Rehabilitation laboratories need a left prosthetic robotic hand of human size for two kinds of work: fitting trials on an arm socket, and grasping experiments on a bench. It is built by a small maker with ordinary lathes and three-axis mills, who buys in special work. The laboratories service it themselves with hand tools, indoors and dry.

The hand must close round objects of uneven shape. It must also hold a key between the thumb and the side of the index finger, and pinch small things between the thumb, index and middle finger. Those three digits must each move on their own. A grip must stay closed when the supply is cut. Users also hang a carrying case on the closed fingers and walk with it, so that load may not depend on power.

The hand bolts to an existing wrist coupling with a 45 mm face. The coupling has a short, hollow 20 mm spigot for the cable, four M3 screws on a 35 mm circle, and a 3 mm dowel on the same circle, 25° from the thumb-side screw toward the back of the hand. Commands come over RS232.

| Need | Target or limit |
|---|---|
| Volume | 30 a year |
| Wrist face to middle fingertip | at most 250 mm |
| Palm width, without the thumb | at most 110 mm |
| Palm thickness | at most 55 mm |
| Mass | 640 g |
| Case on hooked fingers, supply off | 10 kg |
| Lift at any one fingertip | 0.2 kg |
| Key pinch at the thumb's pad | at least 5 N |
| Open hand to full fist | at most 2.5 s |
| Supply | 9 V, at most 3 A |
| Life, apart from wear parts | 1 million grasps |
| Cost to build | at most 8,000 euros |

The designer's answer:

**What the case, the pinch and the fingertip ask**

1. *The case is the worst load.* 10 kg is 100 N, or 25 N on each finger. With the handle 28 mm out from the knuckle, each knuckle must hold 25 × 28 = 700 N mm with the supply off.
2. *The powered loads are smaller.* At the index fingertip, 0.2 kg acts 77 mm from the knuckle: 2 × 77 = 154 N mm, plus 13 for the finger's own weight. A 5 N key pinch, 72 mm from the thumb's knuckle, asks 360 N mm.

**Where the motors go**

3. *Motors in the palm, tendons to the digits.* A 13 mm gearmotor with enough torque is 48.5 mm long, but the links are 43 and 48 mm with a joint at each end. It doesn't fit in a finger.
4. *Five motors.* Thumb, index and middle finger get one each, one swings the thumb, and ring and little finger share the fifth. The drives stand 20 mm apart. A column for a sixth motor would widen the 99 mm palm to 119 mm, over the limit, and add the cost of a drive.

**One tendon, two joints**

5. *Each digit has two joints on one tendon.* It wraps a pulley of 7 mm pitch radius at the knuckle and 4.5 mm at the tip. When the first link is blocked the tip goes on, so the digit settles round uneven objects. Full closing takes π/2 × 11.5 = 18.1 mm of tendon.
6. *Springs open the joints.* An opposing tendon would need a second way through every 17 mm digit. Two torsion springs a joint give 26 to 57 N mm.
7. *The rope is coated stainless, 0.6 mm, breaking at 300 N.* The case pulls 700 / 7 = 100 N and the return springs 57 / 7 = 8 N, together just over a third of that. The smallest pulley is 15 rope diameters. The rope remains a wear part.

**Holding with the supply off**

8. *A roller lock in each bending drive.* On the 6.5 mm capstan the case makes 100 × 6.5 = 650 N mm. Through the 36:30 gears that is 540 N mm on a gearhead rated 450 briefly, so the gearhead cannot be the brake. In the lock, load on the cam wedges two of four rollers, one pair for each direction, and the motor's side pushes them free.
9. *The wedge is 8.2°.* A flatter one jams after a hard grip; a steeper one slips under the case. I estimate that it holds from a friction of 0.076 and frees up to 0.112. The grease gives 0.08 to 0.11, which leaves little margin. A slip would drop the case, so no hand may go out until the index and middle capstans also have toothed pawls, which hold at any friction; their room, release and weight have to be worked out.
10. *Bending torque.* The gearmotor's 0.3 N m gives 300 × 1.2 / 6.5 = 55 N before losses, rated 45 N, and 70 N briefly. The pinch needs (360 + 57) / 7 = 60 N. At a stall the teeth press with 60 N, so wheels and pinions also run in a bearing bridge behind them.

**Two fingers on one screw**

11. *An M4 × 0.7 screw pulls a bronze slider.* Its lead angle of 3.6° locks it above a friction of tan 3.6° × cos 30° = 0.054; greased bronze gives some 0.1. Each finger's rod is drawn through its own spring, so one finger can go on when the other is blocked. After 6 mm the rod stands on a solid stop, and the case doesn't load the spring further.
12. *Torque.* 70 N at 30% efficiency takes 70 × 0.7 / (2π × 0.3) = 26 N mm at the screw and 52 at the motor, which gives 85.
13. *Spring life.* At 19.5 N the 0.9 mm wire sees 1.16 × 8 × 19.5 × 7.8 / (π × 0.9³) = 616 MPa, which I judge fit for long life. The return springs see 1340 MPa at full bend; their fatigue life has to be worked out.

**A thumb that swings 150°**

14. *A 30:1 worm pair.* With the thumb straight, its pad is 48 mm from the swing axis, so a key pinch can put 5.7 N × 48 mm = 0.27 N m on the swing; I allow 0.4. The 10 mm gearmotor is rated 0.028 N m, so it cannot hold this directly. The worm's lead of 4.8° locks only above a friction of about 0.08, and at 40% efficiency the pair gives 0.028 × 30 × 0.4 = 0.34 N m against a rated 0.2.
15. *The thumb's tendon runs along the swing axis*, through a hollow pivot. A sheath would have to flex through 150° at every swing.

**Frame, covers and cost**

16. *One milled 7075 frame* carries finger faces, thumb housing and drive plate, so that their positions come from one piece. The drive plates, housing and carrier are 7075 too; the digits are 6061.
17. *Sintered PA12 covers.* Moulds for three covers at, say, 15,000 euros would put 500 euros on each of the first 30 hands. For the same reason four digits share one link, and nine of the ten joints one pair of springs; the index finger's tip has its own.
18. *Motor current is limited in hardware.* The means at a stall are 3 × 0.28 + 1 + 0.36 = 2.2 A, plus 0.1 A for logic.

**Making**

- Milled and anodised: frame, gear plate, bridge, wrist plate, tendon bar, swing housing, thumb carrier, lock lids. The frame's inside corners suit a 6 mm cutter.
- Turned, then milled: finger bases, links and tip cores.
- Hobbed: spur gears and worm wheel. The wheel has no throat, so it is lapped in with its worm.
- Hardened and ground: lock rings and cams in 100Cr6; joint pins and pivots in 420. The worm is hardened and polished.
- Moulded: silicone caps, on their cores.
- Bought: gearmotors with encoders, ball bearings, lock rollers, rope with ball ends, magnets, standard screws and dowels.

**Tendons, sheaths and leads**

- Four coil sheaths run from adjusters on the tendon bar to the finger bases, each in two arcs.
- Every motor and sensor board has its own plugged lead. No wire crosses a finger joint.

**Assembly**

1. Build each digit with its springs and pulleys, and screw in the pins.
2. Screw the fingers to the frame; fit the thumb sensor board and idlers.
3. Build locks, motors, gears and slider on the gear plate; join it and the tendon bar to the frame.
4. Hang the thumb in its housing, add worm and motor, and screw the housing down.
5. Thread the tendons from the drives, crimp their sleeves with the digits bent, and prove them at 180 N.
6. Put on the bearing bridge and clamp it under the wrist plate; fit the main board and leads.
7. Close the covers.

For service, four screws release the back cover. Adjusters take up slack in the finger tendons. The thumb's front pivot draws out once its set screw is slackened; for the rear one, the bonded pulley pin behind it must come out first.

**Check against the brief**

| Target | Verdict |
|---|---|
| 30 a year | met: only the soft caps need moulds |
| Length 250 mm | met: 220 |
| Palm width 110 mm | met: 99, without the bulge over the thumb's root |
| Palm thickness 55 mm | met: 47.5, over the palm plate |
| Mass 640 g | missed: I estimate 716 g, before the pawls. At least 76 g must come off before release: how far the walls of frame, links and covers can be thinned has to be worked out against the 10 kg case, and if that isn't enough, will the buyer take a heavier hand? |
| 10 kg, supply off | missed: until the pawls are worked out, only friction in the index and middle locks keeps the case from dropping. With the case still and evenly shared, rope and screw hold by calculation; walking jolts and an uneven share have to be worked out, and the lock's friction window and the pawls must be proved |
| 0.2 kg at a fingertip | to be tested: ring and little are weakest, with 35 × 7 − 57 = 188 N mm at full bend, before sheath loss, against 2 × 72 + 13 = 157 needed; that loss must be calculated first, and may take 31 at most |
| Key pinch 5 N | to be tested: 70 N on the 7 mm pulley leaves some 410 N mm after springs and losses, and 410 / 72 = 5.7 N, briefly |
| Fist in 2.5 s | met: 24.1 mm of slider at 12 mm/s is 2.0 s |
| 9 V, 3 A | met: 2.3 A |
| RS232 | to be tested |
| Wrist coupling | met: 45 mm face, 20 H7 bore, and on the 35 mm circle four M3 threads and the 3 mm dowel hole at 25° |
| Three digits on their own | met: a bending motor each |
| Grip stays closed, supply cut | to be tested: besides the roller locks, the thumb's worm holds only above a friction of about 0.08, which is close for greased bronze; if it creeps, the worm needs a smaller lead angle |
| 1 million grasps | to be tested, once the return springs' fatigue is calculated |
| 8,000 euros | not costed; shared drive, shared parts and sintered covers serve it, but all parts must be priced before release |
| Uneven objects, small things | to be tested: ring and little finger can part by only 6 mm of tendon, and the thumb pinches at a slant |
| Service with hand tools | not shown: tools for crimping and proving a new tendon, and for the bonded pin, have to be chosen |

The model still lacks the pawls on the index and middle capstans, and its walls haven't been thinned yet.

These weak spots stay open:

- In a pinch the thumb's pad meets the fingers at a slant, not squarely. If small things slip out, the carrier's thumb face must be re-angled.
- Swung under the palm, the thumb touches it before it is fully bent, so the controller must limit it.
- The joints have no seals, so the hand must stay indoors and dry, as the brief has it.
- Between the slider's thread and its spring pockets the wall is only 0.8 mm; its stress under the case's 200 N has to be worked out.

design.py (build123d, millimetres) builds the pieces and their assembly, and ends with product, the parts list, where each made piece names the folder of its shop programs. Its other words: bodies: what moves as one, the first standing still; joins: how the copies of a body hold; joints: a tree, each at 0 in the pose drawn; stops: copies that meet at the end of a range; couples: gears, screws, belts and cables; springs: their two ends; cables: drawn only; order: each copy with the way it comes from, and how far; show: about six seconds of the product at work; stands: false if it is held, hung or bolted down; mounted: what a wall, door or bench holds; carries: the load of its use; yearly: how many are made in a year; spec: the ratings, loads, sizes and flows of such a product; drives: what moves each axis; tools: tool points with their payload; harnesses: wires and cables with their ends, holds and runs, cut to length. Part 1 of 3:

FILE: design.py
"""Left prosthetic research hand: five two-link digits, closed by tendons from four of the five motors in the palm."""

import math
from collections import namedtuple

from build123d import *


# The hand's own frame: y from the wrist face along the middle finger, x toward the thumb, z out of the back.
LIFT = 3.3  # the thumb's tip is the lowest point
HAND = Pos(0, 0, LIFT)
X, Y, Z = Vector(1, 0, 0), Vector(0, 1, 0), Vector(0, 0, 1)

# ---- Digits. A joint's frame: x along the digit, y along the pin, z out of the back
Digit = namedtuple("Digit", "at fan droop base link bent")
BASE_L, THUMB_BASE_L = 25, 15
LINK_L, INDEX_LINK_L = 43, 48
KNUCKLE_PITCH_R, TIP_PITCH_R = 7, 4.5  # no pulley is under 15 rope diameters
DIGITS = {
    "index": Digit((29, 131, 29), 18, 0, BASE_L, INDEX_LINK_L, 8),
    "middle": Digit((0, 136, 29), 0, 0, BASE_L, LINK_L, 0),
    "ring": Digit((-25.5, 126.5, 29), -5, 0, BASE_L, LINK_L, 0),
    "little": Digit((-49.5, 114, 29), -18, 0, BASE_L, LINK_L, 0),
    "thumb": Digit((47.5, 77, 21), 35, 12, THUMB_BASE_L, LINK_L, 0),
}
FINGERS = ("index", "middle", "ring", "little")
DIGIT_R, BEND = 8.5, 90
SHOULDER, FORK_FLOOR, FORK_GAP, FORK_RELIEF = 6, 7.5, 11, 0.3
TONGUE_W, TONGUE_R, MITRE_R = 10.6, 5.5, 2.1
GUARD_R = 7.6  # the webs beside a knuckle's pulley, which lead a slack tendon back into its groove
SLOT_W, SLOT_SAW_D, SLOT_SAW_AT = 2.4, 50, (14.6, -6)
NOTCH_SAW_AT = (-14, -14)  # the notch in a link's lip clears the tendon of a fully bent knuckle
PIN_D, PIN_PLAY, PIN_HEAD_D, PIN_Y, PIN_SLOT = 3, 0.05, 4, (-7.5, 5.6, 8.2), 1  # its nose, and both ends of its threaded head
BUSH_D, BUSH_L, BUSH_FLANGE_D, BUSH_FLANGE_T, BUSH_SEAT, BUSH_SEAT_D = 4.5, 3.5, 6, 0.5, 4.85, 6.6
PULLEY_W, PULLEY_GROOVE, PULLEY_RIM, KEEPER_GAP = 2.2, 1.5, 0.5, 0.25  # the tendon can't pass between a rim and its keeper
# Two springs open each joint with 26 to 57 N mm, at 1340 MPa at most; a finger's own weight takes 13
COIL_R, COIL_WIRE, COIL_TURNS, COIL_PITCH, COIL_LEGS, COIL_PRELOAD, LEG_RISE = 5.1, 0.6, 4, 0.62, (4.9, 10.8), 75, 4
RECESS_FLOOR, RECESS_R, ARBOR_R = 2, 5.9, 4.3  # wound up in a shut joint, a coil's bore is still 0.4 over its arbor
COIL_Z, LEDGE_Z = ARBOR_R + COIL_WIRE / 2 - COIL_R, ARBOR_R + COIL_WIRE  # both legs press the coil toward the palm, so it sits on top of its arbor
HOLLOW_D, HOLLOW_Z, LINK_HOLLOW_W, LINK_HOLLOW_Z, LINK_SOLID = 10, -2.5, 10.6, (-7.5, 5.5), 9.5
BASE_SCREWS, BASE_DOWEL = ((-4.8, 3.6), (4.8, 3.6)), (0, 5.3)
COLLAR_END, SLEEVE_POCKET_X, SLEEVE_POCKET_W, SLEEVE_POCKET_Z = 14, (8.9, 13.1), 5, -3
CREASE, TIP_DROOP, TIP_R, LONG_TIP, SHORT_TIP = 23, 12, 8.1, 10, 6
# Tendons are nylon-coated 7x7x7 stainless rope of 0.6, which breaks at 300 N: three times the pull of the rated carry
TENDON_D, TENDON_WAY_D, SHEATH_D = 0.7, 1, 1.6
# Each is bought with a ball on the drive's end. With its digit bent, a stop sleeve is crimped on the stripped far end and proved at 180 N
STOP_D, SLEEVE_D, SLEEVE_L = 2.4, 2.5, 3
TRAVEL = math.radians(BEND) * (KNUCKLE_PITCH_R + TIP_PITCH_R)

# ---- Covers. Each corner of the plan: x, y, radius (negative if hollow), and how far the next side rounds in above and below
PLAN = [(-58.5, 5.3, 12, 3, 3), (37, 5.3, 7, 6, 7), (37, 33.5, -1.5, 2.5, 4), (60, 49.5, 4, 3, 8), (38, 79, -4, 5, 3),
        (38, 107.5, 7, 7, 6), (9, 119, 12, 7, 6), (-10, 119, 12, 7, 6), (-61, 91, 10, 16, 9)]
BACK_Z, BACK_ROUND, PALM_Z, PALM_ROUND = 46, 14, 0.5, 9
WALL, SEAM_Z, LIP_H, LIP_T, PRINT_GAP = 1.8, 29, 2, 0.75, 0.3
THUMB_WINDOW, THUMB_WINDOW_TOP = [(27, 46), (49, 46), (56.5, 51.5), (77, 51.5), (77, 81.5), (27, 81.5)], 34
COVER_POSTS, COVER_POST_D, COVER_SCREW_Z = [(-56, 19.5), (-56, 77), (32.5, 98.5), (33.9, 12.5)], 6, 25
PLATE_T, PLATE_PLAN = 2, [(-48, 69), (21, 69), (25, 104), (7, 111.5), (-8, 111.5), (-50, 88.5)]
PLATE_SCREWS, SHELL_SCREWS = [(-34, 86), (-14, 99), (6, 102), (-14, 76), (6, 84)], [(-34, 33.5), (-14, 33.5), (6, 33.5)]
PLATE_HOLES = [(-44, 86, 1.5), (-27, 96, 1.5), (-21, 100, 1.5), (-6, 107, 1.5), (14, 104, 1.5), (20, 101, 1.5), (-24, 84, 1.5), (16, 92, 1.5), (-3, 99, 4)]
PAD_T, PAD_PLAN = 1, [(-46, 13), (24, 13), (21, 66), (-48, 66)]

# ---- Wrist and frame
WRIST, WRIST_D, WRIST_T, WRIST_BORE, WRIST_PCD = (-4, 22.5), 45, 5, 20, 35  # 20 H7 pilot and 4 x M3 on 35
WRIST_DOWEL_D, WRIST_DOWEL_ANGLE = 3, 25  # an H7 hole on the same circle clocks the hand
WRIST_POSTS, WRIST_POST_D, WRIST_HEAD_Y, WRIST_POCKET = [(-14, 7), (6, 7), (-14, 38), (6, 38)], 5.6, 3.2, (14.7, 9)
GEAR_PLATE_Y, DRIVE_Y = 18.5, 21.5  # the gear plate's faces
FRAME_Z, FLOOR_Z, RIB_Z, REAR_POST_Z, KNUCKLE_TOP = 3, 4.5, 10.5, 21.5, 36.6
RIBS, RIB_W, POST_W, CORNER_R = {-34: 91, -14: 102, 6: 109}, 2.5, 5.2, 3.1  # x: front end
KNUCKLE_W, KNUCKLE_T, PAD_HOLE_D, PAD_HOLE, LITTLE_PAD_WIDER = 14, 3.5, 7, (0, -13.5), 1
# A sheath lies in an S of two arcs: the first arc's tangent as a share of the second's, the hole where the S passes the knuckle's pad,
# and how far it bows up to enter the hollow of the finger's base
Sheath = namedtuple("Sheath", "share hole_d hole bow", defaults=(0,))
SHEATHS = {"index": Sheath(1, 4, (0.4, -6.5)), "middle": Sheath(1, 4, (1, -6.5)), "ring": Sheath(0.9, 5, (2.6, -5.8)), "little": Sheath(0.65, 5.5, (4.1, -5), 1.1)}
FRAME_WINDOWS = [(-24, 42, 13.5, 33), (-4, 42, 13.5, 33), (-22.3, 78, 10.4, 32), (-5, 82, 11.5, 40), (15.5, 42, 12.5, 33), (13.8, 72.5, 11, 19), (15.3, 95, 12, 14)]  # x, y, width, length
FRAME_SCREWS, FRAME_SCREW_SMALL, FRAME_DOWELS = [(-14, 18.5), (6, 18.5)], (-34, 7), [(-34, 16), (6, 12.7)]
BAR_Y, BAR_T, BAR_Z, BAR_TOP, BAR_SCREWS = 61.5, 5, 19, 25, (-32.8, -14, 6)

# ---- Capstan drives
COLUMNS = {"middle": -24, "index": -4, "thumb": 16}
MODULE, WHEEL_TEETH, PINION_TEETH, SCREW_TEETH, BACKLASH = 0.5, 36, 30, 18, 0.04
GEAR_HUB, GEAR_W, GEAR_SCREW_AT, GEAR_SHOULDER = 3.6, 3, 2.2, 0.2
MOTOR_Z, MOTOR_D, SCREW_MOTOR_D, MOTOR_PILOT, MOTOR_PCD, MOTOR_SHAFT, FLAT = 12, 13, 14, 5, 10, 3, 0.4
MOTOR_L, SCREW_MOTOR_L = (27, 19, 2.5), (21, 35.5, 2.5)  # gearhead, motor, encoder
LOCK_Z = MOTOR_Z + MODULE * (WHEEL_TEETH + PINION_TEETH) / 2
# Wheels and pinions have stubs that run in a bridge. Of the 60 N between their teeth at a stall, its bearings take 46, and lock and gearhead 14
BRIDGE_Y, BRIDGE_BOSS_R, BRIDGE_BAR_W, BRIDGE_CORNER_R, BRIDGE_DOWELS, BRIDGE_LEG_D = (9.5, 11), 4.9, 3, 1.6, [(-32, 19), (24, 19)], 4
BRIDGE_SEATS = [(x, z) for z in (LOCK_Z, MOTOR_Z) for x in COLUMNS.values()]
LOCK_BORE, LOCK_D, LOCK_NOSE_D, LID_NOSE_D, LOCK_EAR_PCR, LOCK_EAR_R = 15, 17.8, 10, 9.4, 9.3, 1.7
# Along a lock from the gear plate's front face
NOSE, CHAMBER, PRONGS, CAM, CAM_END, RING_END, LID_SEAT, LID_EARS, LID_END, LOCK_END = -2.4, 2, 4.4, 4.5, 7.5, 8.6, 8.8, 9.8, 13.2, 19.5
# A lock and the sealed bearings that shut it hold the same freewheel grease, without solid or EP additives (friction 0.08 to 0.11).
# Over that range the wedge is flat enough to hold the carry, and steep enough for the motor to free it after a stalled grip
ROLLER_D, ROLLER_ANGLE, WEDGE_ANGLE, FREE_PLAY = 3, 31, 8.2, 2.5
CAPSTAN_PITCH_R, CAPSTAN_AT, CAPSTAN_L, CAPSTAN_DRUM, CAPSTAN_GROOVE, ANCHOR_R = 6.5, 10.5, 9, 4, 1.8, 6.3
TENDON_Y, TENDON_Z = DRIVE_Y + CAPSTAN_AT + CAPSTAN_GROOVE, LOCK_Z - CAPSTAN_PITCH_R
IDLERS = {name: (COLUMNS[name] + 10, TENDON_Y + TIP_PITCH_R) for name in ("middle", "index")}
IDLER_Z, KEEPER_T, KEEPER_Y = TENDON_Z - PULLEY_W / 2 - 0.05, 0.9, 33.2
IDLER_POST_Z = IDLER_Z - KEEPER_T - 0.15
MAGNET_D, MAGNET_T, MAGNET_R = 2, 1, 6.5
CAPSTAN_TURN = math.degrees(TRAVEL / CAPSTAN_PITCH_R)
MAGNET_START = CAPSTAN_TURN / 2 - 90
Bearing = namedtuple("Bearing", "bore outside width flange rim inner")
MF74, MF85, F682X = Bearing(4, 7, 2.5, 8.2, 0.6, 5), Bearing(5, 8, 2, 9.2, 0.6, 6), Bearing(2.5, 6, 1.8, 7.1, 0.5, 3.7)
THRUST_BORE, THRUST_D, THRUST_T, THRUST_WASHER, THRUST_POCKET = 3, 8, 3.5, 1, 2.5  # thrust ball bearing F3-8M

# ---- Screw drive of the ring and little fingers
SCREW_X, SCREW_Z, SCREW_D, SCREW_LEAD, SCREW_THREAD_Y = -44, 27, 4, 0.7, 26.5
SCREW_CORE_R, SCREW_RELIEF, SCREW_COLLAR_D, SCREW_COLLAR_T = 1.55, 1.2, 7, 1.2  # the collar backs the thrust washer out past its balls
SCREW_MOTOR_Z = SCREW_Z - MODULE * (WHEEL_TEETH + SCREW_TEETH) / 2
ROD_X, ROD_Z = 6.4, 3.5  # the rods lie opposite each other, on a slant that takes their springs past the lock and the motor
RODS, GUIDE, GUIDE_D, GUIDE_L = {"ring": (ROD_X, ROD_Z), "little": (-ROD_X, -ROD_Z)}, (0, 5.8), 2, 45  # from the screw's axis
SLIDER_Y, SLIDER_L, SLIDER_FLOOR, SLIDER_TOP, SLIDER_MAGNET = 58.8, 7.5, 1.2, 8, (-3.5, 2.3)
ROD_D, SLIDER_SPRING_D, SLIDER_SPRING_WIRE, SLIDER_SPRING_L, GIVE = 2.5, 8.7, 0.9, 16.3, 6  # a spring gives from 8.5 to 19.5 N, then its rod stands on its stop
ROD_HEAD_R, ROD_HEAD_T, ROD_HEAD_CHAMFER, ROD_GUIDE_R = 4.2, 0.8, 0.5, 3.2  # in a fist the chamfer clears a post of the shell
STROKE = TRAVEL + GIVE  # even in a fist the slider goes on until both rods stand on their stops
LOCK_SPRING_D, LOCK_SPRING_WIRE = 1.6, 0.2
ADJUSTER_L, ADJUSTER_COLLAR, ADJUSTER_HEAD, ADJUSTER_OUT, NUT_T = 8, 0.8, 3, 2.5, 1.5  # screwed home on a new tendon

# ---- Thumb swing. Its frame: y along the axis, which slants toward the palm so that the swung thumb faces the fingers
SWING_X, SWING_DIP, SWING_YAW, SWING = 33, 20, 4, 150
REAR_LUG_Y, FRONT_LUG_Y, LUG_R, PIVOT_L, PIVOT_BORE = (9.5, 13), (33.1, 37), 3.5, 8, 1.2
CARRIER_Y, CARRIER_FLANGE_R, CARRIER_FLANGE_T, CARRIER_STEPS, TENDON_BEND_Y = (16.5, 32.5), 7.5, 3.3, (3.2, 7.7), 24.5
# A knock of 50 N on the thumb's tip bends a tooth of the wheel with 200 MPa
WORM_MODULE, WORM_TEETH, WORM_WHEEL_W, WORM_WHEEL_WEB, WORM_PITCH_R, WORM_X = 0.7, 30, 5, 3, 4.2, (-8.5, 4.2)
WHEEL_SCREW_R, WHEEL_SCREW_ANGLES = 5.5, (100, 280)
WORM_Y, WORM_Z, WORM_LEAD = CARRIER_Y[0] - WORM_WHEEL_WEB + WORM_WHEEL_W / 2, WORM_MODULE * WORM_TEETH / 2 + WORM_PITCH_R, math.pi * WORM_MODULE
WORM_ANGLE = math.degrees(math.atan(WORM_MODULE / (2 * WORM_PITCH_R)))  # under 5 degrees, so it locks itself
WORM_SHAFT_D, WORM_BUSH_D, WORM_BUSH_L, END_PLAY = 3.5, 5, 2.5, 0.05
HOUSING_X, HOUSING_Z, DECK_Z, WORM_FLOOR_Z, WORM_LUGS_Z = -10.5, (-4, 18.4), 1.5, 9.3, 11
SPINE_Z, SPINE_END, SPINE_SCREWS_Y, HOUSING_DOWEL = (9.5, 14.5), 52, (42, 48.5), (-7.2, 6.7)
SWING_MOTOR_D, SWING_MOTOR_L, SWING_MOTOR_X, SWING_NOSE_D, SWING_NOSE_L = 10, (13, 19, 2.5), -15.2, 5.5, 2.7
SWING_SHAFT_D, SWING_SHAFT_L, SWING_FLAT = 2, 10, 0.3
SWING_MAGNET_R, SWING_SENSOR_ANGLE, SWING_SENSOR_Y = 7.5, 19, 40.8
SWING_POSTS, SWING_RIB_X = [((22.7, 28.3), (36, 42)), ((20.3, 27.5), (72.5, 86.5))], (22.7, 24.7)  # on the palm's frame: under the dowel, and under the screws
WHEEL_NOTCH_Y, WHEEL_NOTCH_Z = (45.5, 52.5), 8.5  # in the rib beside the worm wheel

# ---- Boards
STANDOFFS, STANDOFF_Z, STANDOFF_L = [(-30.5, 76), (4.5, 76)], 27, 10
MAIN_Z, MAIN_T, MAIN_SCREWS = STANDOFF_Z + STANDOFF_L, 1.2, [*IDLERS.values(), *STANDOFFS]
MAIN_PLAN = [(-50.5, 27), (-44.5, 27), (-44.5, 34.5), (14, 34.5), (14, 42), (31, 42), (31, 88), (-26, 88), (-33.5, 80.5), (-33.5, 72), (-44, 72), (-50.5, 62)]
WRIST_BOARD_Y, WRIST_BOARD_T, WRIST_BOARD_SCREWS, WRIST_BOSS_D, WRIST_PLUG_Z = 7.6, 1.6, [(-17, 20.5), (9, 20.5)], 5, 20.5
WRIST_BOARD_PLAN = [(-47, 20), (-22, 20), (-22, 15), (14, 15), (14, 20), (31.5, 20), (31.5, 34.5), (-33, 34.5), (-33, 39), (-47, 39)]
THUMB_BOARD_T, THUMB_BOARD_SCREWS = 1, [(27.3, 26), (27.3, 32.5)]
THUMB_BOARD_PLAN = [(24.3, 16), (34.3, 16), (34.3, 34.3), (38.7, 37.3), (38.7, 43.1), (28.7, 43.1), (28.7, 35.5), (24.3, 35.5)]
HALL_REACH = 2.1  # a Hall switch trips so far before the magnet stands over it

# Each bridge limits its motor to the drive's peak whatever the firmware does. It chops at a crest of 2200 V over its sense resistor,
# and a choke carries the coreless winding's current through the 25 us off time; amps is the mean at a stall
Limit = namedtuple("Limit", "ohms microhenries amps")
LIMITS = {**dict.fromkeys(COLUMNS, Limit(6340, 470, 0.28)), "slider": Limit(1740, 100, 1), "swing": Limit(4990, 470, 0.36)}

# JST SH sockets: reference, place (x, y, turn) on the board, and the nets from pin 1 on
Socket = namedtuple("Socket", "ref place nets")
POWER_NETS = ["VLOGIC", *["GND"] * 3, *["VMOT"] * 3]
SIGNAL_NETS = ["+3V3", *(f"{name.upper()}_{end}" for name in COLUMNS for end in ("OPEN", "SHUT")), "RS232_RX", "RS232_TX"]
SWING_NETS = ["+3V3", "GND", "SWING_OPEN", "SWING_SHUT"]
MOTOR_SOCKETS = {"middle": (-20, 84.6, 180), "index": (-6, 84.6, 180), "thumb": (14, 84.6, 180), "slider": (-38.7, 68.6, 180), "swing": (4, 84.6, 180)}
MAIN_SOCKETS = {"power": Socket("J1", (-38, 37.9, 0), POWER_NETS), "signals": Socket("J2", (23.5, 45.4, 0), SIGNAL_NETS), "swing limits": Socket("J3", (27.6, 55.5, 90), SWING_NETS),
                **{name: Socket(f"J{k}", place, [net.format(name.upper()) for net in ("{}_M1", "+3V3", "{}_A", "{}_B", "GND", "{}_M2")])
                   for k, (name, place) in enumerate(MOTOR_SOCKETS.items(), 4)}}
WRIST_SOCKETS = {"power": Socket("J2", (-40, -36, 180), POWER_NETS[::-1]), "signals": Socket("J3", (28.6, -27.5, -90), SIGNAL_NETS)}
THUMB_SOCKET = Socket("J1", (29.8, 19.2, 0), SWING_NETS)

PITCH = {1.6: 0.35, 2: 0.4, 2.5: 0.45, 3: 0.5, 4: 0.7, 5.5: 0.5}
PRESS, SLIP, LEAD_IN = 0.02, 0.02, 0.3
BEARING_SEAT, SMALL_BEARING_SEAT = MF74.outside - 0.01, F682X.outside - 0.01  # N7 for the outer rings
BASE = (Align.CENTER, Align.CENTER, Align.MIN)


# ---- Places

def knuckle(name):
    digit = DIGITS[name]
    return Pos(digit.at) * Rot(0, 0, 90 - digit.fan) * Rot(0, digit.droop, 0)


def link_end(name):
    return knuckle(name) * Pos(DIGITS[name].link, 0, 0)


def tip(name):
    return link_end(name) * Rot(0, DIGITS[name].bent, 0)


def root(name):
    return knuckle(name) * Pos(-DIGITS[name].base, 0, 0)


def point(place, x, y, z):
    return (place * Pos(x, y, z)).position


def way(place, x, y, z):
    return (point(place, x, y, z) - place.position).normalized()


def seat(at, out):
    return Plane(origin=at, z_dir=out).location


def forward(x, y, z):
    return Plane((x, y, z), -X, Y).location


def rearward(x, y, z):
    return Plane((x, y, z), X, -Y).location


def polar(r, angle):
    return r * math.cos(math.radians(angle)), r * math.sin(math.radians(angle))


THUMB_WAY = way(knuckle("thumb"), 1, 0, 0)
HOUSING = Pos(SWING_X, TENDON_Y, TENDON_Z) * Rot(-SWING_DIP, 0, 0) * Rot(0, 0, -SWING_YAW)
THUMB_SLANT = way(HOUSING.inverse(), *THUMB_WAY)
CARRIER_TURN = math.degrees(math.atan2(-THUMB_SLANT.Z, THUMB_SLANT.X))
CARRIER = HOUSING * Rot(0, CARRIER_TURN, 0)
CARRIER_FACE = CARRIER.inverse() * root("thumb")
FLAT_DOWN = Rot(0, 0, 180)
SWING_AXIS = CARRIER * forward(0, 0, 0)  # its z is the housing's y
WORM_AXIS = HOUSING * Plane((0, WORM_Y, WORM_Z), Y, X).location  # its z is the housing's x
# The thumb's tendon needs no sheath: an idler turns it onto the swing's axis, and a pulley in the carrier off it, straight to the knuckle
THUMB_IDLER = Pos(-TIP_PITCH_R, TIP_PITCH_R * math.tan(math.radians(45 - SWING_YAW / 2)), 0)
THUMB_ENTRY = 14  # degrees from the palm side, where it meets the knuckle's pulley
THUMB_PULL = (point(CARRIER.inverse() * knuckle("thumb") * Rot(0, -THUMB_ENTRY, 0), 0, 0, -KNUCKLE_PITCH_R) - Y * TENDON_BEND_Y).normalized()
TENDON_BEND = Y.get_angle(THUMB_PULL)
CARRIER_IDLER = Plane(Y * TENDON_BEND_Y, Y, Y.cross(THUMB_PULL)).location * Pos(-TIP_PITCH_R * math.tan(math.radians(TENDON_BEND / 2)), TIP_PITCH_R, 0)
EARS = [polar(LOCK_EAR_PCR, angle) for angle in (90, 210, 330)]
ROLLER_X, ROLLER_Y = polar((LOCK_BORE - ROLLER_D) / 2, ROLLER_ANGLE)
LOCK_SPRING_L = 2 * ROLLER_Y - ROLLER_D
HALL_ANGLE = math.degrees(HALL_REACH / MAGNET_R)
WHEEL_LIMITS = [polar(MAGNET_R, MAGNET_START + angle) for angle in (HALL_ANGLE, -CAPSTAN_TURN - HALL_ANGLE)]
MOTORS = [*((x, MOTOR_Z) for x in COLUMNS.values()), (SCREW_X, SCREW_MOTOR_Z)]
MOTOR_SCREWS = [(x + side * MOTOR_PCD / 2, z) for x, z in MOTORS for side in (-1, 1)]
ADJUSTERS = {name: (IDLERS[name][0] + TIP_PITCH_R, TENDON_Z) if name in IDLERS else (SCREW_X + RODS[name][0], SCREW_Z + RODS[name][1]) for name in FINGERS}
COIL_START = Vector(0, (COIL_WIRE - TONGUE_W) / 2, COIL_Z + COIL_R)
COIL_WAY = Vector(2 * math.pi * COIL_R, COIL_PITCH, 0).normalized()
COIL_TAIL = COIL_START - COIL_WAY * COIL_LEGS[0]
LEG_TOP = COIL_Z + polar(COIL_R + COIL_WIRE / 2, LEG_RISE)[0] + polar(COIL_LEGS[1], LEG_RISE)[1]


# ---- Features

# kind: drill, flat (flat-bottomed), ream or tap; lead: the chamfer at its mouth
Bore = namedtuple("Bore", "at way d depth kind through lead", defaults=("drill", False, 0))


def cut(holes):
    """Cuts these holes in the part that is being built. A blind tapped or reamed hole has its pilot below it."""
    for size in dict.fromkeys(hole[2:] for hole in holes):
        d, depth, kind, through, lead = size
        with Locations(*(seat(hole.at, hole.way) for hole in holes if hole[2:] == size)):
            Cylinder(d / 2, depth, align=BASE, mode=Mode.SUBTRACT)
            if kind == "tap" and not through:
                Cylinder((d - PITCH[d]) / 2, depth + 2 * PITCH[d], align=BASE, mode=Mode.SUBTRACT)
            if kind == "ream" and not through:
                Cylinder(d / 2 - 0.1, depth + 0.6, align=BASE, mode=Mode.SUBTRACT)
            if lead:
                Cone(d / 2 + lead, d / 2, lead, align=BASE, mode=Mode.SUBTRACT)


def outline(points, plane=Plane.XY, radius=0):
    with BuildSketch(plane) as sketch:
        Polygon(*points, align=None)
        if radius:
            fillet(sketch.vertices(), radius)
    return sketch.sketch


def half_section(profile):
    """A turned piece's outline, as (radius, z)."""
    return outline(profile, Plane.XZ)


def block(xs, ys, zs, mode=Mode.ADD):
    with Locations((min(xs), min(ys), min(zs))):
        Box(*(abs(b - a) for a, b in (xs, ys, zs)), align=Align.MIN, mode=mode)


def flat(d, z0, z1, depth=FLAT):
    block((-d, d), (d / 2 - depth, d), (z0, z1), Mode.SUBTRACT)


def set_screw_hole(d, length, shaft, z, flat_depth=FLAT):
    """Its mouth lies where the screw ends when it bears on the shaft's flat."""
    return Bore(Vector(0, shaft / 2 - flat_depth + length, z), -Y, d, length + 0.3, "tap", True)


# ---- Digits

def tongue_waste(x, y, r):
    """What is milled from round a tongue: its nose, and the mitre on the palm side."""
    far, heel = DIGIT_R + 1, r + FORK_RELIEF
    with BuildSketch(Plane.XZ.shift_origin((x, 0, 0)).offset(-y)) as sketch:
        with BuildLine():
            RadiusArc((0, DIGIT_R + 0.1), (r, DIGIT_R + 0.1 - r), r)
            Line((r, DIGIT_R + 0.1 - r), (r, 0))
            RadiusArc((r, 0), (0, -r), r)
            Polyline((0, -r), (-heel, -r), (-far - FORK_RELIEF, -far), (far, -far), (far, far), (0, far), (0, DIGIT_R + 0.1))
        make_face()
        fillet(sketch.vertices().sort_by_distance((-heel, -r))[0], MITRE_R)
    return sketch.sketch


def spring_recess(x, y):
    """Room for a return spring round its arbor; the fixed leg bears under the ledge behind."""
    ledge, far = LEDGE_Z, DIGIT_R + 1
    meet = -math.sqrt(RECESS_R**2 - ledge**2)
    with BuildSketch(Plane.XZ.shift_origin((x, 0, 0)).offset(-y)) as sketch:
        with BuildLine():
            RadiusArc((meet, ledge), (0, RECESS_R), RECESS_R)
            Polyline((0, RECESS_R), (far, RECESS_R), (far, -far), (-SHOULDER, -far), (-SHOULDER, ledge), (meet, ledge))
        make_face()
        fillet(sketch.vertices().sort_by_distance((-SHOULDER, ledge))[0], 0.8)
        Circle(ARBOR_R, mode=Mode.SUBTRACT)
    return sketch.sketch


def fork_waste():
    """The cheeks' square upper corners are the stop; below they are round, and run out in a mitre."""
    low, far = FORK_RELIEF - SHOULDER, DIGIT_R + 1
    with BuildSketch(Plane.XZ) as sketch:
        with BuildLine():
            RadiusArc((0, low), (-SHOULDER, FORK_RELIEF), SHOULDER)
            Polyline((-SHOULDER, FORK_RELIEF), (-far, FORK_RELIEF), (-far, -far), (far + FORK_RELIEF, -far), (SHOULDER, low), (0, low))
        make_face()
        fillet(sketch.vertices().sort_by_distance((SHOULDER, low))[0], MITRE_R)
    return sketch.sketch


def bush_bore(x, side):
    return Bore((x, side * BUSH_SEAT, 0), -Y * side, BUSH_D, 2 * BUSH_SEAT, "ream", True, LEAD_IN)


# The pin is screwed in from the little finger's side until its nose stands on the floor of the hole in the other cheek
PIN_THREAD = Bore((0, DIGIT_R, 0), -Y, PIN_HEAD_D, DIGIT_R - FORK_GAP / 2, "tap", True, LEAD_IN)
PIN_SEAT = Bore((0, -FORK_GAP / 2, 0), -Y, PIN_D, -PIN_Y[0] - FORK_GAP / 2, "flat")
LEG_HOLES = [Bore((FORK_FLOOR, side * 2.3, LEG_TOP - 0.75), X, 1.5, 3.5) for side in (-1, 1)]  # for the springs' moving legs


def saw_cut(x, z):
    with Locations(seat((x, 0, z), Y)):
        Cylinder(SLOT_SAW_D / 2, SLOT_W, mode=Mode.SUBTRACT)


def cut_tongue(x, web_r):
    extrude(tongue_waste(x, 0, web_r), 10, both=True, mode=Mode.SUBTRACT)
    for side in (-1, 1):
        block((x - SHOULDER, x + DIGIT_R), (side * TONGUE_W / 2, side * 10), (-10, 10), Mode.SUBTRACT)
        for waste in (tongue_waste(x, side * RECESS_FLOOR, TONGUE_R), spring_recess(x, side * RECESS_FLOOR)):
            extrude(waste, DIGIT_R, dir=Y * side, mode=Mode.SUBTRACT)
        cut([bush_bore(x, side), Bore((x, side * BUSH_SEAT, 0), Y * side, BUSH_SEAT_D, 1)])
    saw_cut(x + SLOT_SAW_AT[0], SLOT_SAW_AT[1])


def cut_fork():
    block((-DIGIT_R, FORK_FLOOR), (-FORK_GAP / 2, FORK_GAP / 2), (-10, 10), Mode.SUBTRACT)
    extrude(fork_waste(), 10, both=True, mode=Mode.SUBTRACT)
    cut([PIN_THREAD, PIN_SEAT, *LEG_HOLES])


def round_bar(x0, x1):
    with Locations(Plane((x0, 0, 0), -Z, X)):
        Cylinder(DIGIT_R, x1 - x0, align=BASE)


SHEATH_SEAT_X, SHEATH_SEAT_Z, SHEATH_SEAT_DEPTH = -15, -6.6, 2.5
BASE_HOLLOW = [Bore((-BASE_L, 0, HOLLOW_Z), X, HOLLOW_D, BASE_L + SHEATH_SEAT_X, "flat"), Bore((SHEATH_SEAT_X, 0, SHEATH_SEAT_Z), X, SHEATH_D + 0.1, SHEATH_SEAT_DEPTH, "flat")]
BASE_TENDON_WAY = Bore((SHEATH_SEAT_X + SHEATH_SEAT_DEPTH, 0, SHEATH_SEAT_Z), X, TENDON_WAY_D, 2.2, through=True)


def base_holes(length):
    """Two screws and a dowel."""
    return [*(Bore((-length, y, z), X, 2, 5.3, "tap") for y, z in BASE_SCREWS), Bore((-length, *BASE_DOWEL), X, 2 + SLIP, 3.3, "ream", lead=LEAD_IN)]


def base(length, holes=()):
    with BuildPart() as part:
        round_bar(-length, GUARD_R + 0.5)
        cut_tongue(0, GUARD_R)
        cut([*base_holes(length), *holes])
    return part.part


def make_finger_base():
    return base(BASE_L, [*BASE_HOLLOW, BASE_TENDON_WAY])


def make_thumb_base():
    return base(THUMB_BASE_L)


def link(length):
    low, high = LINK_HOLLOW_Z
    with BuildPart() as part:
        round_bar(-SHOULDER, length + TONGUE_R + 0.5)
        cut_fork()
        cut_tongue(length, TONGUE_R)
        with BuildSketch(Plane((FORK_FLOOR, 0, (low + high) / 2), Z, X)):
            SlotOverall(high - low, LINK_HOLLOW_W)
        extrude(amount=length - LINK_SOLID - FORK_FLOOR, mode=Mode.SUBTRACT)
        saw_cut(*NOTCH_SAW_AT)
    return part.part


def make_finger_link():
    return link(LINK_L)


def make_index_finger_link():
    return link(INDEX_LINK_L)


# (radius, x from the collar): the waist keys the cap on
SPIGOT = [(4.5, 0), (4.5, 2), (3.5, 2), (3.5, 5), (4.5, 5), (4.5, 8), (2.5, 16), (0, 16)]
# The tendon's eye lies on the pulley's tangent, so that the rope runs straight through it to its sleeve at every angle of the joint
TENDON_EYE = Bore((FORK_FLOOR, 0, -TIP_PITCH_R), X, TENDON_WAY_D, SLEEVE_POCKET_X[0] - FORK_FLOOR, through=True, lead=LEAD_IN)
SLEEVE = seat((SLEEVE_POCKET_X[0], 0, -TIP_PITCH_R), X)
CORE_HOLLOW = Bore((FORK_FLOOR, 0, 0), X, 4.3, 19, "flat")  # for weight


def make_fingertip_core():
    with BuildPart() as part:
        round_bar(-SHOULDER, COLLAR_END)
        revolve(outline([(COLLAR_END + x, r) for r, x in [(0, 0), *SPIGOT]]), Axis.X)
        cut_fork()
        extrude(outline(rectangle(SLEEVE_POCKET_X, (-SLEEVE_POCKET_W / 2, SLEEVE_POCKET_W / 2)), Plane.XY.offset(SLEEVE_POCKET_Z), 1.05), DIGIT_R, dir=-Z, mode=Mode.SUBTRACT)
        cut([TENDON_EYE, CORE_HOLLOW])
    return part.part


def cap(length):
    """From the core's collar: a sleeve, the crease, and a dome that droops toward the palm."""
    crease = CREASE - COLLAR_END
    bent = Plane(Pos(crease, 0, 0) * Rot(0, TIP_DROOP, 0) * Rot(90, 0, 0))
    with BuildPart() as part:
        with BuildSketch(bent):
            with BuildLine():
                Polyline((length + TIP_R, 0), (-3, 0), (-3, -DIGIT_R + 0.2), (length, -TIP_R))
                RadiusArc((length + TIP_R, 0), (length, -TIP_R), TIP_R)
            make_face()
        revolve(axis=Axis(bent.origin, bent.x_dir))
        split(bisect_by=Plane.YZ.offset(crease))
        revolve(outline([(0, 0), (0, -DIGIT_R), (crease - 0.5, -DIGIT_R), (crease, 0.35 - DIGIT_R), (crease, 0)], Plane.XZ), Axis.X)
        revolve(outline([(x, r) for r, x in [(0, 0), *SPIGOT]], Plane.XZ), Axis.X, mode=Mode.SUBTRACT)
    return part.part


def make_long_fingertip_cap():
    return cap(LONG_TIP)


def make_short_fingertip_cap():
    return cap(SHORT_TIP)


def bush_profile(d, length, flange=BUSH_FLANGE_D):
    return [(flange / 2, -BUSH_FLANGE_T), (flange / 2, 0), ((d + PRESS) / 2, 0), ((d + PRESS) / 2, length - 0.5), (d / 2 - 0.3, length)]


BUSH, PULLEY_BORE, PIN_R = bush_profile(BUSH_D, BUSH_L), PIN_D + 0.1, (PIN_D - PIN_PLAY) / 2  # the pulley's coat takes some of its play


def turn(profile, bore=0):
    """Revolves an outside profile, given as (radius, z) with z rising, about a plain bore."""
    revolve(half_section([(bore / 2, profile[0][1]), *profile, (bore / 2, profile[-1][1])]), Axis.Z)


def turned(profile, bore=0):
    with BuildPart() as part:
        turn(profile, bore)
    return part.part


def tube(outside, bore, length):
    return turned([(outside / 2, 0), (outside / 2, length)], bore)


def make_joint_bush():
    return turned(BUSH, PIN_D)


JOINT_PIN = [(PIN_R - 0.5, PIN_Y[0]), (PIN_R, PIN_Y[0] + 0.5), (PIN_R, PIN_Y[1]), (PIN_HEAD_D / 2, PIN_Y[1] + LEAD_IN), (PIN_HEAD_D / 2, PIN_Y[2])]


def make_joint_pin():
    with BuildPart() as part:
        turn(JOINT_PIN)
        block((-PIN_HEAD_D, PIN_HEAD_D), (-PIN_SLOT / 2, PIN_SLOT / 2), (PIN_Y[2] - PIN_SLOT, PIN_Y[2]), Mode.SUBTRACT)
    return part.part


def pulley_profile(pitch_r):
    """The groove takes the two passes of one full wrap."""
    rim, floor, side, wall = pitch_r + PULLEY_RIM, pitch_r - TENDON_D / 2, PULLEY_W / 2, PULLEY_GROOVE / 2
    return [(rim, -side), (rim, -wall), (floor, -wall), (floor, wall), (rim, wall), (rim, side)]


def make_knuckle_pulley():
    return turned(pulley_profile(KNUCKLE_PITCH_R), PULLEY_BORE)


def make_small_pulley():
    return turned(pulley_profile(TIP_PITCH_R), PULLEY_BORE)


def coil_path(bent):
    coil, whole = Plane((0, COIL_START.Y, COIL_Z), Z, Y), COIL_TURNS + (bent - LEG_RISE) / 360
    turns = [coil * Edge.make_helix(COIL_PITCH, COIL_PITCH * min(whole - k, 1), COIL_R, (0, 0, k * COIL_PITCH)) for k in range(math.ceil(whole))]
    return Wire([Edge.make_line(COIL_TAIL, turns[0] @ 0), *turns, Edge.make_line(turns[-1] @ 1, turns[-1] @ 1 + (turns[-1] % 1) * COIL_LEGS[1])])


def return_spring(bent, left=False):
    with BuildPart() as part:
        with BuildSketch(Plane(COIL_TAIL, z_dir=COIL_WAY)):
            Circle(COIL_WIRE / 2)
        sweep(path=coil_path(bent))
        if left:
            mirror(about=Plane.XZ, mode=Mode.REPLACE)
    return part.part


def make_return_spring():
    return return_spring(0)


def make_left_return_spring():
    return return_spring(0, True)


def make_index_tip_spring():
    return return_spring(DIGITS["index"].bent)


def make_left_index_tip_spring():
    return return_spring(DIGITS["index"].bent, True)


# ---- Thumb swing

def root_holes(face):
    """The holes by which a digit's base is screwed to the wall behind it; they are drilled from its side."""
    back = way(face, -1, 0, 0)
    return [*(Bore(point(face, 0, y, z), back, 2.2, KNUCKLE_T, through=True) for y, z in BASE_SCREWS),
            Bore(point(face, 0, *BASE_DOWEL), back, 2 + SLIP, KNUCKLE_T, "ream", True, LEAD_IN)]


IDLER_PIN_DEPTH, IDLER_SHANK, IDLER_FLOOR = 2.8, 2.5, IDLER_Z - TENDON_Z


def idler_seat(place, top, bottom):
    """A pocket whose wall keeps the tendon on its pulley, and the hole for the pin."""
    down = way(place, 0, 0, -1)
    return [Bore(point(place, 0, 0, top), down, 2 * (TIP_PITCH_R + PULLEY_RIM + KEEPER_GAP), top - IDLER_FLOOR, "flat"),
            Bore(point(place, 0, 0, IDLER_FLOOR), down, IDLER_SHANK, IDLER_FLOOR - bottom, "ream", True)]


WHEEL_PILOT_D, WHEEL_PILOT_L, WHEEL_SCREWS = 5, 1, [polar(WHEEL_SCREW_R, angle) for angle in WHEEL_SCREW_ANGLES]
CARRIER_POCKET = idler_seat(CARRIER_IDLER, CARRIER_FLANGE_R, -7.2)
CARRIER_BUSH_SEAT = Bore((0, CARRIER_Y[1], 0), -Y, BUSH_D, BUSH_L + 0.2, "ream", lead=LEAD_IN)
CARRIER_REAR_HOLES = [Bore((0, CARRIER_Y[0], 0), Y, WHEEL_PILOT_D, WHEEL_PILOT_L + 0.2, "flat"), Bore((0, CARRIER_Y[0], 0), Y, 1.5, 7),
                      *(Bore((x, CARRIER_Y[0], z), Y, 2, 3.7, "tap") for x, z in WHEEL_SCREWS)]
CARRIER_HOLES = [*root_holes(CARRIER_FACE), Bore(Y * TENDON_BEND_Y + THUMB_PULL * 10, -THUMB_PULL, 1.2, 9)]


def make_thumb_carrier():
    face = CARRIER_FACE.position
    with BuildPart() as part:
        with BuildSketch(Plane.XZ.offset(-CARRIER_Y[1])):
            Circle(LUG_R)
            with Locations((face.X - 1, face.Z)):
                Circle(DIGIT_R - 0.5)
            make_hull()
        extrude(amount=CARRIER_Y[1] - CARRIER_Y[0] - CARRIER_FLANGE_T, dir=-Y)
        for x, step in zip((15, -15 - KNUCKLE_T), CARRIER_STEPS):  # before and behind the wall that carries the thumb
            with BuildSketch(Plane((face.X, face.Y, step), way(CARRIER_FACE, 1, 0, 0), Z)):
                with Locations((x, 0)):
                    Rectangle(30, 60)
            extrude(amount=30, mode=Mode.SUBTRACT)
        with Locations(seat(Y * CARRIER_Y[0], Y)):
            Cylinder(CARRIER_FLANGE_R, CARRIER_FLANGE_T, align=BASE)
        cut([*CARRIER_POCKET, CARRIER_BUSH_SEAT, *CARRIER_REAR_HOLES, *CARRIER_HOLES])
    return part.part


def shaft_profile(d, z0, z1):
    r = (d - SLIP) / 2
    return [(r - LEAD_IN, z0), (r, z0 + LEAD_IN), (r, z1 - LEAD_IN), (r - LEAD_IN, z1)]


PIVOT = [(PIN_R - LEAD_IN, 0), (PIN_R, LEAD_IN), (PIN_R, PIVOT_L - LEAD_IN), (PIN_R - LEAD_IN, PIVOT_L)]


def make_swing_pivot():
    return turned(PIVOT, PIVOT_BORE)


# ---- Gears

def toothed(teeth, plane, module=MODULE):
    """Involute teeth of 20 degrees, the first on +x."""
    pitch_r, pressure = module * teeth / 2, math.radians(20)
    base_r, root_r, tip_r = pitch_r * math.cos(pressure), pitch_r - 1.25 * module, pitch_r + module

    def half(r):
        slope = math.acos(min(base_r / r, 1))
        return math.degrees((math.pi * module / 2 - BACKLASH) / (2 * pitch_r) + math.tan(pressure) - pressure - math.tan(slope) + slope)

    flanks = [[polar(r, side * half(r)) for r in (max(base_r, root_r), pitch_r, tip_r)] for side in (-1, 1)]
    with BuildSketch(plane) as sketch:
        with BuildLine():
            for flank in flanks:
                ThreePointArc(*flank)
            ThreePointArc(flanks[0][-1], (tip_r, 0), flanks[1][-1])
            Polyline(flanks[0][0], *(polar(root_r - module, side * half(root_r)) for side in (-1, 1)), flanks[1][0])
        tooth = make_face(mode=Mode.PRIVATE)
        Circle(root_r)
        with PolarLocations(0, teeth):
            add(tooth)
    return sketch.sketch


Gear = namedtuple("Gear", "teeth bore screw")
WHEEL, PINION, SCREW_PINION = (Gear(teeth, bore, set_screw_hole(d, 3, bore, GEAR_SCREW_AT))
                               for teeth, bore, d in ((WHEEL_TEETH, MOTOR_SHAFT, 2.5), (PINION_TEETH, MOTOR_SHAFT, 2.5), (SCREW_TEETH, F682X.bore, 2)))
WHEEL_MAGNET = Bore((*polar(MAGNET_R, MAGNET_START), GEAR_HUB + GEAR_W), -Z, MAGNET_D + 0.05, MAGNET_T)
PINION_RECESS = Bore((0, 0, GEAR_HUB + GEAR_W), -Z, 11.5, 2, "flat")  # for weight
STUB_Z = GEAR_HUB + GEAR_W + GEAR_SHOULDER
GEAR_STUB = [(2.9, GEAR_HUB), (2.9, STUB_Z), ((MF85.bore - SLIP) / 2, STUB_Z), *shaft_profile(MF85.bore, STUB_Z, STUB_Z + MF85.width)[2:]]


def gear_hub(size):
    return [(2.4, 0), (2.4, GEAR_SHOULDER), (size.screw.at.Y, GEAR_SHOULDER), (size.screw.at.Y, GEAR_HUB)]


def gear(size, pockets=(), stub=()):
    with BuildPart() as part:
        turn(gear_hub(size))
        extrude(toothed(size.teeth, Plane.XY.offset(GEAR_HUB)), GEAR_W, dir=Z)
        cut(pockets)
        if stub:
            turn(stub)
        cut([Bore((0, 0, 0), Z, size.bore, GEAR_STUB[-1][1], "ream", True, LEAD_IN), size.screw])
    return part.part


def make_spur_wheel():
    return gear(WHEEL, [WHEEL_MAGNET], GEAR_STUB)


def make_motor_pinion():
    return gear(PINION, [PINION_RECESS], GEAR_STUB)


def make_screw_pinion():
    return gear(SCREW_PINION)


# ---- Worm drive of the thumb swing

WORM_RIM = (WORM_Y - WORM_WHEEL_W / 2, WORM_Y + WORM_WHEEL_W / 2)
WORM_WHEEL_Y = (REAR_LUG_Y[1] + END_PLAY, CARRIER_Y[0] + WHEEL_PILOT_L)
WORM_WHEEL_HUB = [(BUSH_FLANGE_D / 2, WORM_WHEEL_Y[0]), (BUSH_FLANGE_D / 2, CARRIER_Y[0]), ((WHEEL_PILOT_D - SLIP) / 2, CARRIER_Y[0]), *shaft_profile(WHEEL_PILOT_D, *WORM_WHEEL_Y)[2:]]
WORM_WHEEL_RECESS = Bore((0, 0, WORM_RIM[1]), -Z, 2 * CARRIER_FLANGE_R + 0.6, WORM_WHEEL_W - WORM_WHEEL_WEB, "flat")  # takes the carrier's flange
WHEEL_SCREW_HOLES = [Bore((-x, z, WORM_RIM[0]), Z, 2.2, WORM_WHEEL_WEB, through=True, lead=1.15) for x, z in WHEEL_SCREWS]  # ISO 10642 M2

# One magnet faces its sensor at each end of the swing
SWING_MAGNETS = [Bore((*polar(SWING_MAGNET_R, angle - 90 - CARRIER_TURN), WORM_RIM[0]), Z, MAGNET_D + 0.05, MAGNET_T) for angle in (SWING_SENSOR_ANGLE, -SWING_SENSOR_ANGLE - SWING)]


def make_worm_wheel():
    """It is the carrier's rear bearing too: its boss takes the tendon's pull. It runs in lithium gear grease."""
    # In place of a hobbed throat it is lapped in with its hardened worm until each flank bears over 2 mm, with 270 MPa at the rated torque
    twist = 360 / WORM_TEETH * math.tan(math.radians(WORM_ANGLE)) / WORM_LEAD
    with BuildPart() as part:
        loft([toothed(WORM_TEETH, Plane.XY.offset(y).rotated((0, 0, twist * (y - WORM_Y))), WORM_MODULE) for y in WORM_RIM], ruled=True)
        cut([WORM_WHEEL_RECESS])
        turn(WORM_WHEEL_HUB)
        cut([Bore((0, 0, WORM_WHEEL_Y[0]), Z, PIN_D, WORM_WHEEL_Y[1] - WORM_WHEEL_Y[0], "ream", True), *WHEEL_SCREW_HOLES, *SWING_MAGNETS])
    return part.part


WORM_SCREW = set_screw_hole(2, 3, SWING_SHAFT_D, WORM_X[0] + 1.85, SWING_FLAT)
WORM_TIP_R, WORM_ROOT_R, WORM_RELIEF, WORM_GROOVE, WORM_CHAMFER = WORM_PITCH_R + WORM_MODULE, WORM_PITCH_R - 1.25 * WORM_MODULE, (-4.8, -3), 0.5, 0.6
WORM = [(WORM_SCREW.at.Y, WORM_X[0]), (WORM_SCREW.at.Y, WORM_RELIEF[0]), *((3.25, x) for x in WORM_RELIEF), (WORM_TIP_R, WORM_RELIEF[1]),
        (WORM_TIP_R, WORM_X[1] - WORM_CHAMFER), (WORM_TIP_R - WORM_CHAMFER, WORM_X[1])]
# Where the groove passes the worm's own +x: a quarter turn after it takes the wheel's topmost tooth
WORM_START = WORM_LEAD * ((CARRIER_TURN - 90) * WORM_TEETH / 360 % 1 + 0.25)


def make_worm():
    spread = (WORM_TIP_R + 0.1 - WORM_ROOT_R) * math.tan(math.radians(20))
    half = [(WORM_ROOT_R, WORM_GROOVE / 2), (WORM_TIP_R + 0.1, WORM_GROOVE / 2 + spread)]
    with BuildPart() as part:
        turn(WORM[4:], WORM_SHAFT_D)
        groove = sweep(half_section([*half, *((r, -z) for r, z in reversed(half))]), Edge.make_helix(WORM_LEAD, WORM_LEAD, WORM_PITCH_R), is_frenet=True, mode=Mode.PRIVATE)
        for k in range(-3, 3):
            with Locations((0, 0, WORM_START + k * WORM_LEAD)):
                add(groove, mode=Mode.SUBTRACT)
        turn(WORM[:4], WORM_SHAFT_D)
        cut([WORM_SCREW])
    return part.part


WORM_GAP = (WORM_X[0] - BUSH_FLANGE_T - END_PLAY, WORM_X[1] + BUSH_FLANGE_T + END_PLAY)
WORM_LUGS_X, WORM_LUGS_Y = (SWING_MOTOR_X, WORM_GAP[1] + WORM_BUSH_L), (REAR_LUG_Y[0], WORM_Y + 3.6)
WORM_SHAFT = shaft_profile(WORM_SHAFT_D, WORM_GAP[0] - WORM_BUSH_L - LEAD_IN, WORM_LUGS_X[1])
WORM_SHAFT_SOCKET = Bore((0, 0, WORM_SHAFT[0][1]), Z, SWING_SHAFT_D, 7.2, "ream")
WORM_SHAFT_KEYHOLE = Bore((0, WORM_SHAFT_D / 2, WORM_SCREW.at.Z), -Y, 2.2, 1.5)
WORM_BUSH, WORM_BUSH_BORE = bush_profile(WORM_BUSH_D, WORM_BUSH_L), WORM_SHAFT_D + SLIP


def make_worm_shaft():
    """The worm's set screw passes its wall and bears on the flat of the motor's shaft."""
    with BuildPart() as part:
        turn(WORM_SHAFT)
        cut([WORM_SHAFT_SOCKET, WORM_SHAFT_KEYHOLE])
    return part.part


def make_worm_bush():
    return turned(WORM_BUSH, WORM_BUSH_BORE)


SPINE_X = (SWING_MOTOR_X, WORM_GAP[0])
SPINE_SCREWS = [(sum(SPINE_X) / 2, y) for y in SPINE_SCREWS_Y]
HOUSING_HOLES = [*idler_seat(THUMB_IDLER, DECK_Z, HOUSING_Z[0]), *(Bore((*at, SPINE_Z[1]), -Z, 3.2, SPINE_Z[1] - SPINE_Z[0], through=True) for at in SPINE_SCREWS)]
HOUSING_DOWEL_HOLE = Bore((*HOUSING_DOWEL, HOUSING_Z[0]), Z, 2 + SLIP, IDLER_FLOOR - HOUSING_Z[0], "ream", True, LEAD_IN)
PIVOT_WAY = -PIN_D / 2 - 0.1  # the deck is cut away so far behind the rear pivot
PIVOT_SCREWS = [Bore((0, y, -PIN_R - 3), Z, 2, 3.4, "tap", True) for y in (REAR_LUG_Y[1] - 2, sum(FRONT_LUG_Y) / 2)]
PIVOT_SEATS = Bore((0, FRONT_LUG_Y[1], 0), -Y, PIN_D, FRONT_LUG_Y[1] - 6, "ream", True, LEAD_IN)
HOUSING_BORES = [Bore((SWING_MOTOR_X, WORM_Y, WORM_Z), X, WORM_BUSH_D, WORM_LUGS_X[1] - SWING_MOTOR_X, "ream", True),
                 Bore((SWING_MOTOR_X, WORM_Y, WORM_Z), X, SWING_NOSE_D, SWING_NOSE_L + 0.8, "tap"),  # M5.5 x 0.5 of the gearhead's nose
                 Bore(Vector(polar(-10, SWING_YAW)), Vector(polar(1, SWING_YAW)), 1.2, 5.5)]  # the tendon's way in


def make_swing_housing():
    """Both pivots and the worm are bored in this one piece. Its spine passes over the thumb's bending motor."""
    deck_r = TIP_PITCH_R + PULLEY_RIM + KEEPER_GAP + KEEPER_T
    with BuildPart() as part:
        with BuildSketch(Plane.XY.offset(HOUSING_Z[0])):
            with Locations(THUMB_IDLER):
                Circle(deck_r)
            Polygon(*rectangle((HOUSING_X, LUG_R), REAR_LUG_Y), align=None)
            make_hull()
        extrude(amount=DECK_Z - HOUSING_Z[0])
        extrude(outline(rectangle((PIVOT_WAY, 10), (-10, REAR_LUG_Y[0] - 1)), Plane.XY.offset(PIVOT_WAY), 2.1), 5, dir=Z, mode=Mode.SUBTRACT)
        block(WORM_LUGS_X, REAR_LUG_Y, (DECK_Z, HOUSING_Z[1]))
        block(WORM_LUGS_X, WORM_LUGS_Y, (WORM_LUGS_Z, HOUSING_Z[1]))
        extrude(outline(rectangle(WORM_GAP, (WORM_Y - WORM_TIP_R - 0.3, SPINE_END)), Plane.XY.offset(WORM_FLOOR_Z), 1.1), 10, dir=Z, mode=Mode.SUBTRACT)
        block(SPINE_X, (REAR_LUG_Y[1], SPINE_END), SPINE_Z)
        with BuildSketch(Plane.XZ.offset(-FRONT_LUG_Y[1])):
            Circle(LUG_R)
            Polygon(*rectangle(SPINE_X, SPINE_Z), align=None)
            make_hull()
        extrude(amount=FRONT_LUG_Y[1] - FRONT_LUG_Y[0], dir=-Y)
        cut([*HOUSING_HOLES, HOUSING_DOWEL_HOLE, PIVOT_SEATS, *PIVOT_SCREWS, *HOUSING_BORES])
    return part.part


# ---- Roller lock: a load on the cam wedges the rollers; the input's prongs free them, then drive the cam

def bearing_seat(z0, z1):
    """One bore, with a lead-in for the bearing at each end."""
    return [Bore((0, 0, z), inward, BEARING_SEAT, z1 - z0, "ream", True, LEAD_IN) for z, inward in ((z0, Z), (z1, -Z))]


def eared(z):
    with BuildSketch(Plane.XY.offset(z)) as sketch:
        Circle(LOCK_D / 2)
        with Locations(*EARS):
            Circle(LOCK_EAR_R)
        fillet([v for v in sketch.vertices() if abs(math.hypot(v.X, v.Y) - LOCK_D / 2) < 0.01 and abs(v.Y) > 0.01], 2.1)
    return sketch.sketch


RING_NOSE = [(LOCK_NOSE_D / 2 - 0.31, NOSE), ((LOCK_NOSE_D - SLIP) / 2, NOSE + 0.3), ((LOCK_NOSE_D - SLIP) / 2, 0)]
RING_BORES = [Bore((0, 0, RING_END), -Z, LOCK_BORE, RING_END - CHAMBER, "flat", lead=LEAD_IN), *bearing_seat(NOSE, CHAMBER)]
RING_HOLES = [Bore((*ear, RING_END), -Z, 1.8, RING_END, through=True) for ear in EARS]


def make_lock_ring():
    with BuildPart() as part:
        extrude(eared(0), RING_END, dir=Z)
        turn(RING_NOSE)
        cut([*RING_BORES, *RING_HOLES])
    return part.part


LID_FACE, LID_RECESS_D = CAM_END + 0.1, MF74.flange + 0.4
LID_SPIGOT = [((LOCK_BORE - SLIP) / 2, z) for z in (LID_FACE, RING_END)]
LID_HOLES = [Bore((*ear, LID_EARS), -Z, 1.8, LID_EARS - RING_END, through=True) for ear in EARS]
CAPSTAN_RIM = CAPSTAN_PITCH_R + 0.6
DRUM_KEEPERS, DRUM_KEEPER_R = [(-16, 92), (104, 92), (250, 40)], CAPSTAN_RIM + KEEPER_GAP  # start and span of the walls that keep a slack tendon on the drum


def make_lock_lid():
    with BuildPart() as part:
        extrude(eared(RING_END), LID_EARS - RING_END, dir=Z)
        turn([*LID_SPIGOT, (LID_NOSE_D / 2, RING_END), (LID_NOSE_D / 2, LID_END)])
        for start, span in DRUM_KEEPERS:
            revolve(outline(rectangle((DRUM_KEEPER_R, DRUM_KEEPER_R + KEEPER_T), (LID_EARS, LID_END)), Plane.XZ.rotated((0, 0, start))), Axis.Z, span)
        cut([Bore((0, 0, LID_FACE), Z, LID_RECESS_D, LID_SEAT - LID_FACE), *bearing_seat(LID_SEAT, LID_END), *LID_HOLES])
    return part.part


INPUT_END, INPUT_R = GEAR_PLATE_Y - DRIVE_Y - GEAR_STUB[-1][1], LOCK_BORE / 2 - 0.3
SEAT_R = (MF74.bore - SLIP) / 2
INPUT_FLAT = (INPUT_END, NOSE - 1.1)
LOCK_INPUT = [(1.19, INPUT_END), ((MOTOR_SHAFT - SLIP) / 2, INPUT_END + 0.3), ((MOTOR_SHAFT - SLIP) / 2, NOSE - 0.5), (1.7, NOSE - 0.5), (SEAT_R, NOSE - 0.2),
              (SEAT_R, CHAMBER + MF74.rim), (2.4, CHAMBER + MF74.rim), (2.4, PRONGS - 1.5), (INPUT_R, PRONGS - 1.5), (INPUT_R, PRONGS)]
PRONG_H, PRONG_STEM, PRONG_INNER = 3, 2, 5.7


def make_lock_input():
    touch = ROLLER_ANGLE + math.degrees(math.asin(ROLLER_D / (LOCK_BORE - ROLLER_D))) + FREE_PLAY
    with BuildPart() as part:
        turn(LOCK_INPUT)
        for inner, start, span in ((PRONG_INNER, touch, 180 - 2 * touch), (6.3, -9, 18)):  # the prongs, and the lugs that keep the springs in
            for angle in (start, start + 180):
                with BuildSketch(Plane.XZ.rotated((0, 0, angle))):
                    with Locations((inner, PRONGS)):
                        Rectangle(INPUT_R - inner, PRONG_H, align=Align.MIN)
                revolve(axis=Axis.Z, revolution_arc=span)
        for side in (-1, 1):
            block((-PRONG_STEM / 2, PRONG_STEM / 2), (side * 3.1, side * (PRONG_INNER + 0.5)), (PRONGS, PRONGS + PRONG_H))
        fillet([e for e in part.edges().filter_by(Axis.Z) if abs(abs(e.center().X) - PRONG_STEM / 2) < 0.01 and abs(e.center().Y) > 5], 1.05)
        flat(MOTOR_SHAFT, *INPUT_FLAT)
    return part.part


CAM_SHAFT = [(2.4, CAM_END), (2.4, LID_SEAT - MF74.rim), (SEAT_R, LID_SEAT - MF74.rim), (SEAT_R, LOCK_END - 0.3), (1.7, LOCK_END)]
CAM_FLAT, CAM_HALF, CAM_NOTCH = (LOCK_END - 4.3, LOCK_END), 4.2, 2.8
FLANK_SLOPE = math.radians(ROLLER_ANGLE - WEDGE_ANGLE)
FLANK_R, FLANK_X = ROLLER_Y / math.sin(FLANK_SLOPE) - ROLLER_D / 2, ROLLER_Y / math.tan(FLANK_SLOPE) - ROLLER_X


def make_lock_cam(flank_r=FLANK_R):
    with BuildPart() as part:
        with BuildSketch(Plane.XY.offset(CAM)):
            Rectangle(LOCK_BORE, 2 * CAM_HALF)
            for side in (-1, 1):
                with Locations((side * FLANK_X, 0)):
                    Circle(flank_r, mode=Mode.INTERSECT)
                with Locations((0, side * 4.5)):
                    RectangleRounded(CAM_NOTCH, 4, 0.8, mode=Mode.SUBTRACT)
        extrude(amount=CAM_END - CAM)
        turn(CAM_SHAFT)
        flat(MF74.bore, *CAM_FLAT)
    return part.part


ROLLER = [(ROLLER_D / 2 - 0.2, 0), (ROLLER_D / 2, 0.2), (ROLLER_D / 2, CAM_END - CAM - 0.2), (ROLLER_D / 2 - 0.2, CAM_END - CAM)]
SPACER_D, SPACER_BORE, SPACER_L = 5, 4.05, LID_END - LID_SEAT - 2 * (MF74.width - MF74.rim)


def make_lock_spring():
    return tube(LOCK_SPRING_D, LOCK_SPRING_D - 2 * LOCK_SPRING_WIRE, LOCK_SPRING_L)
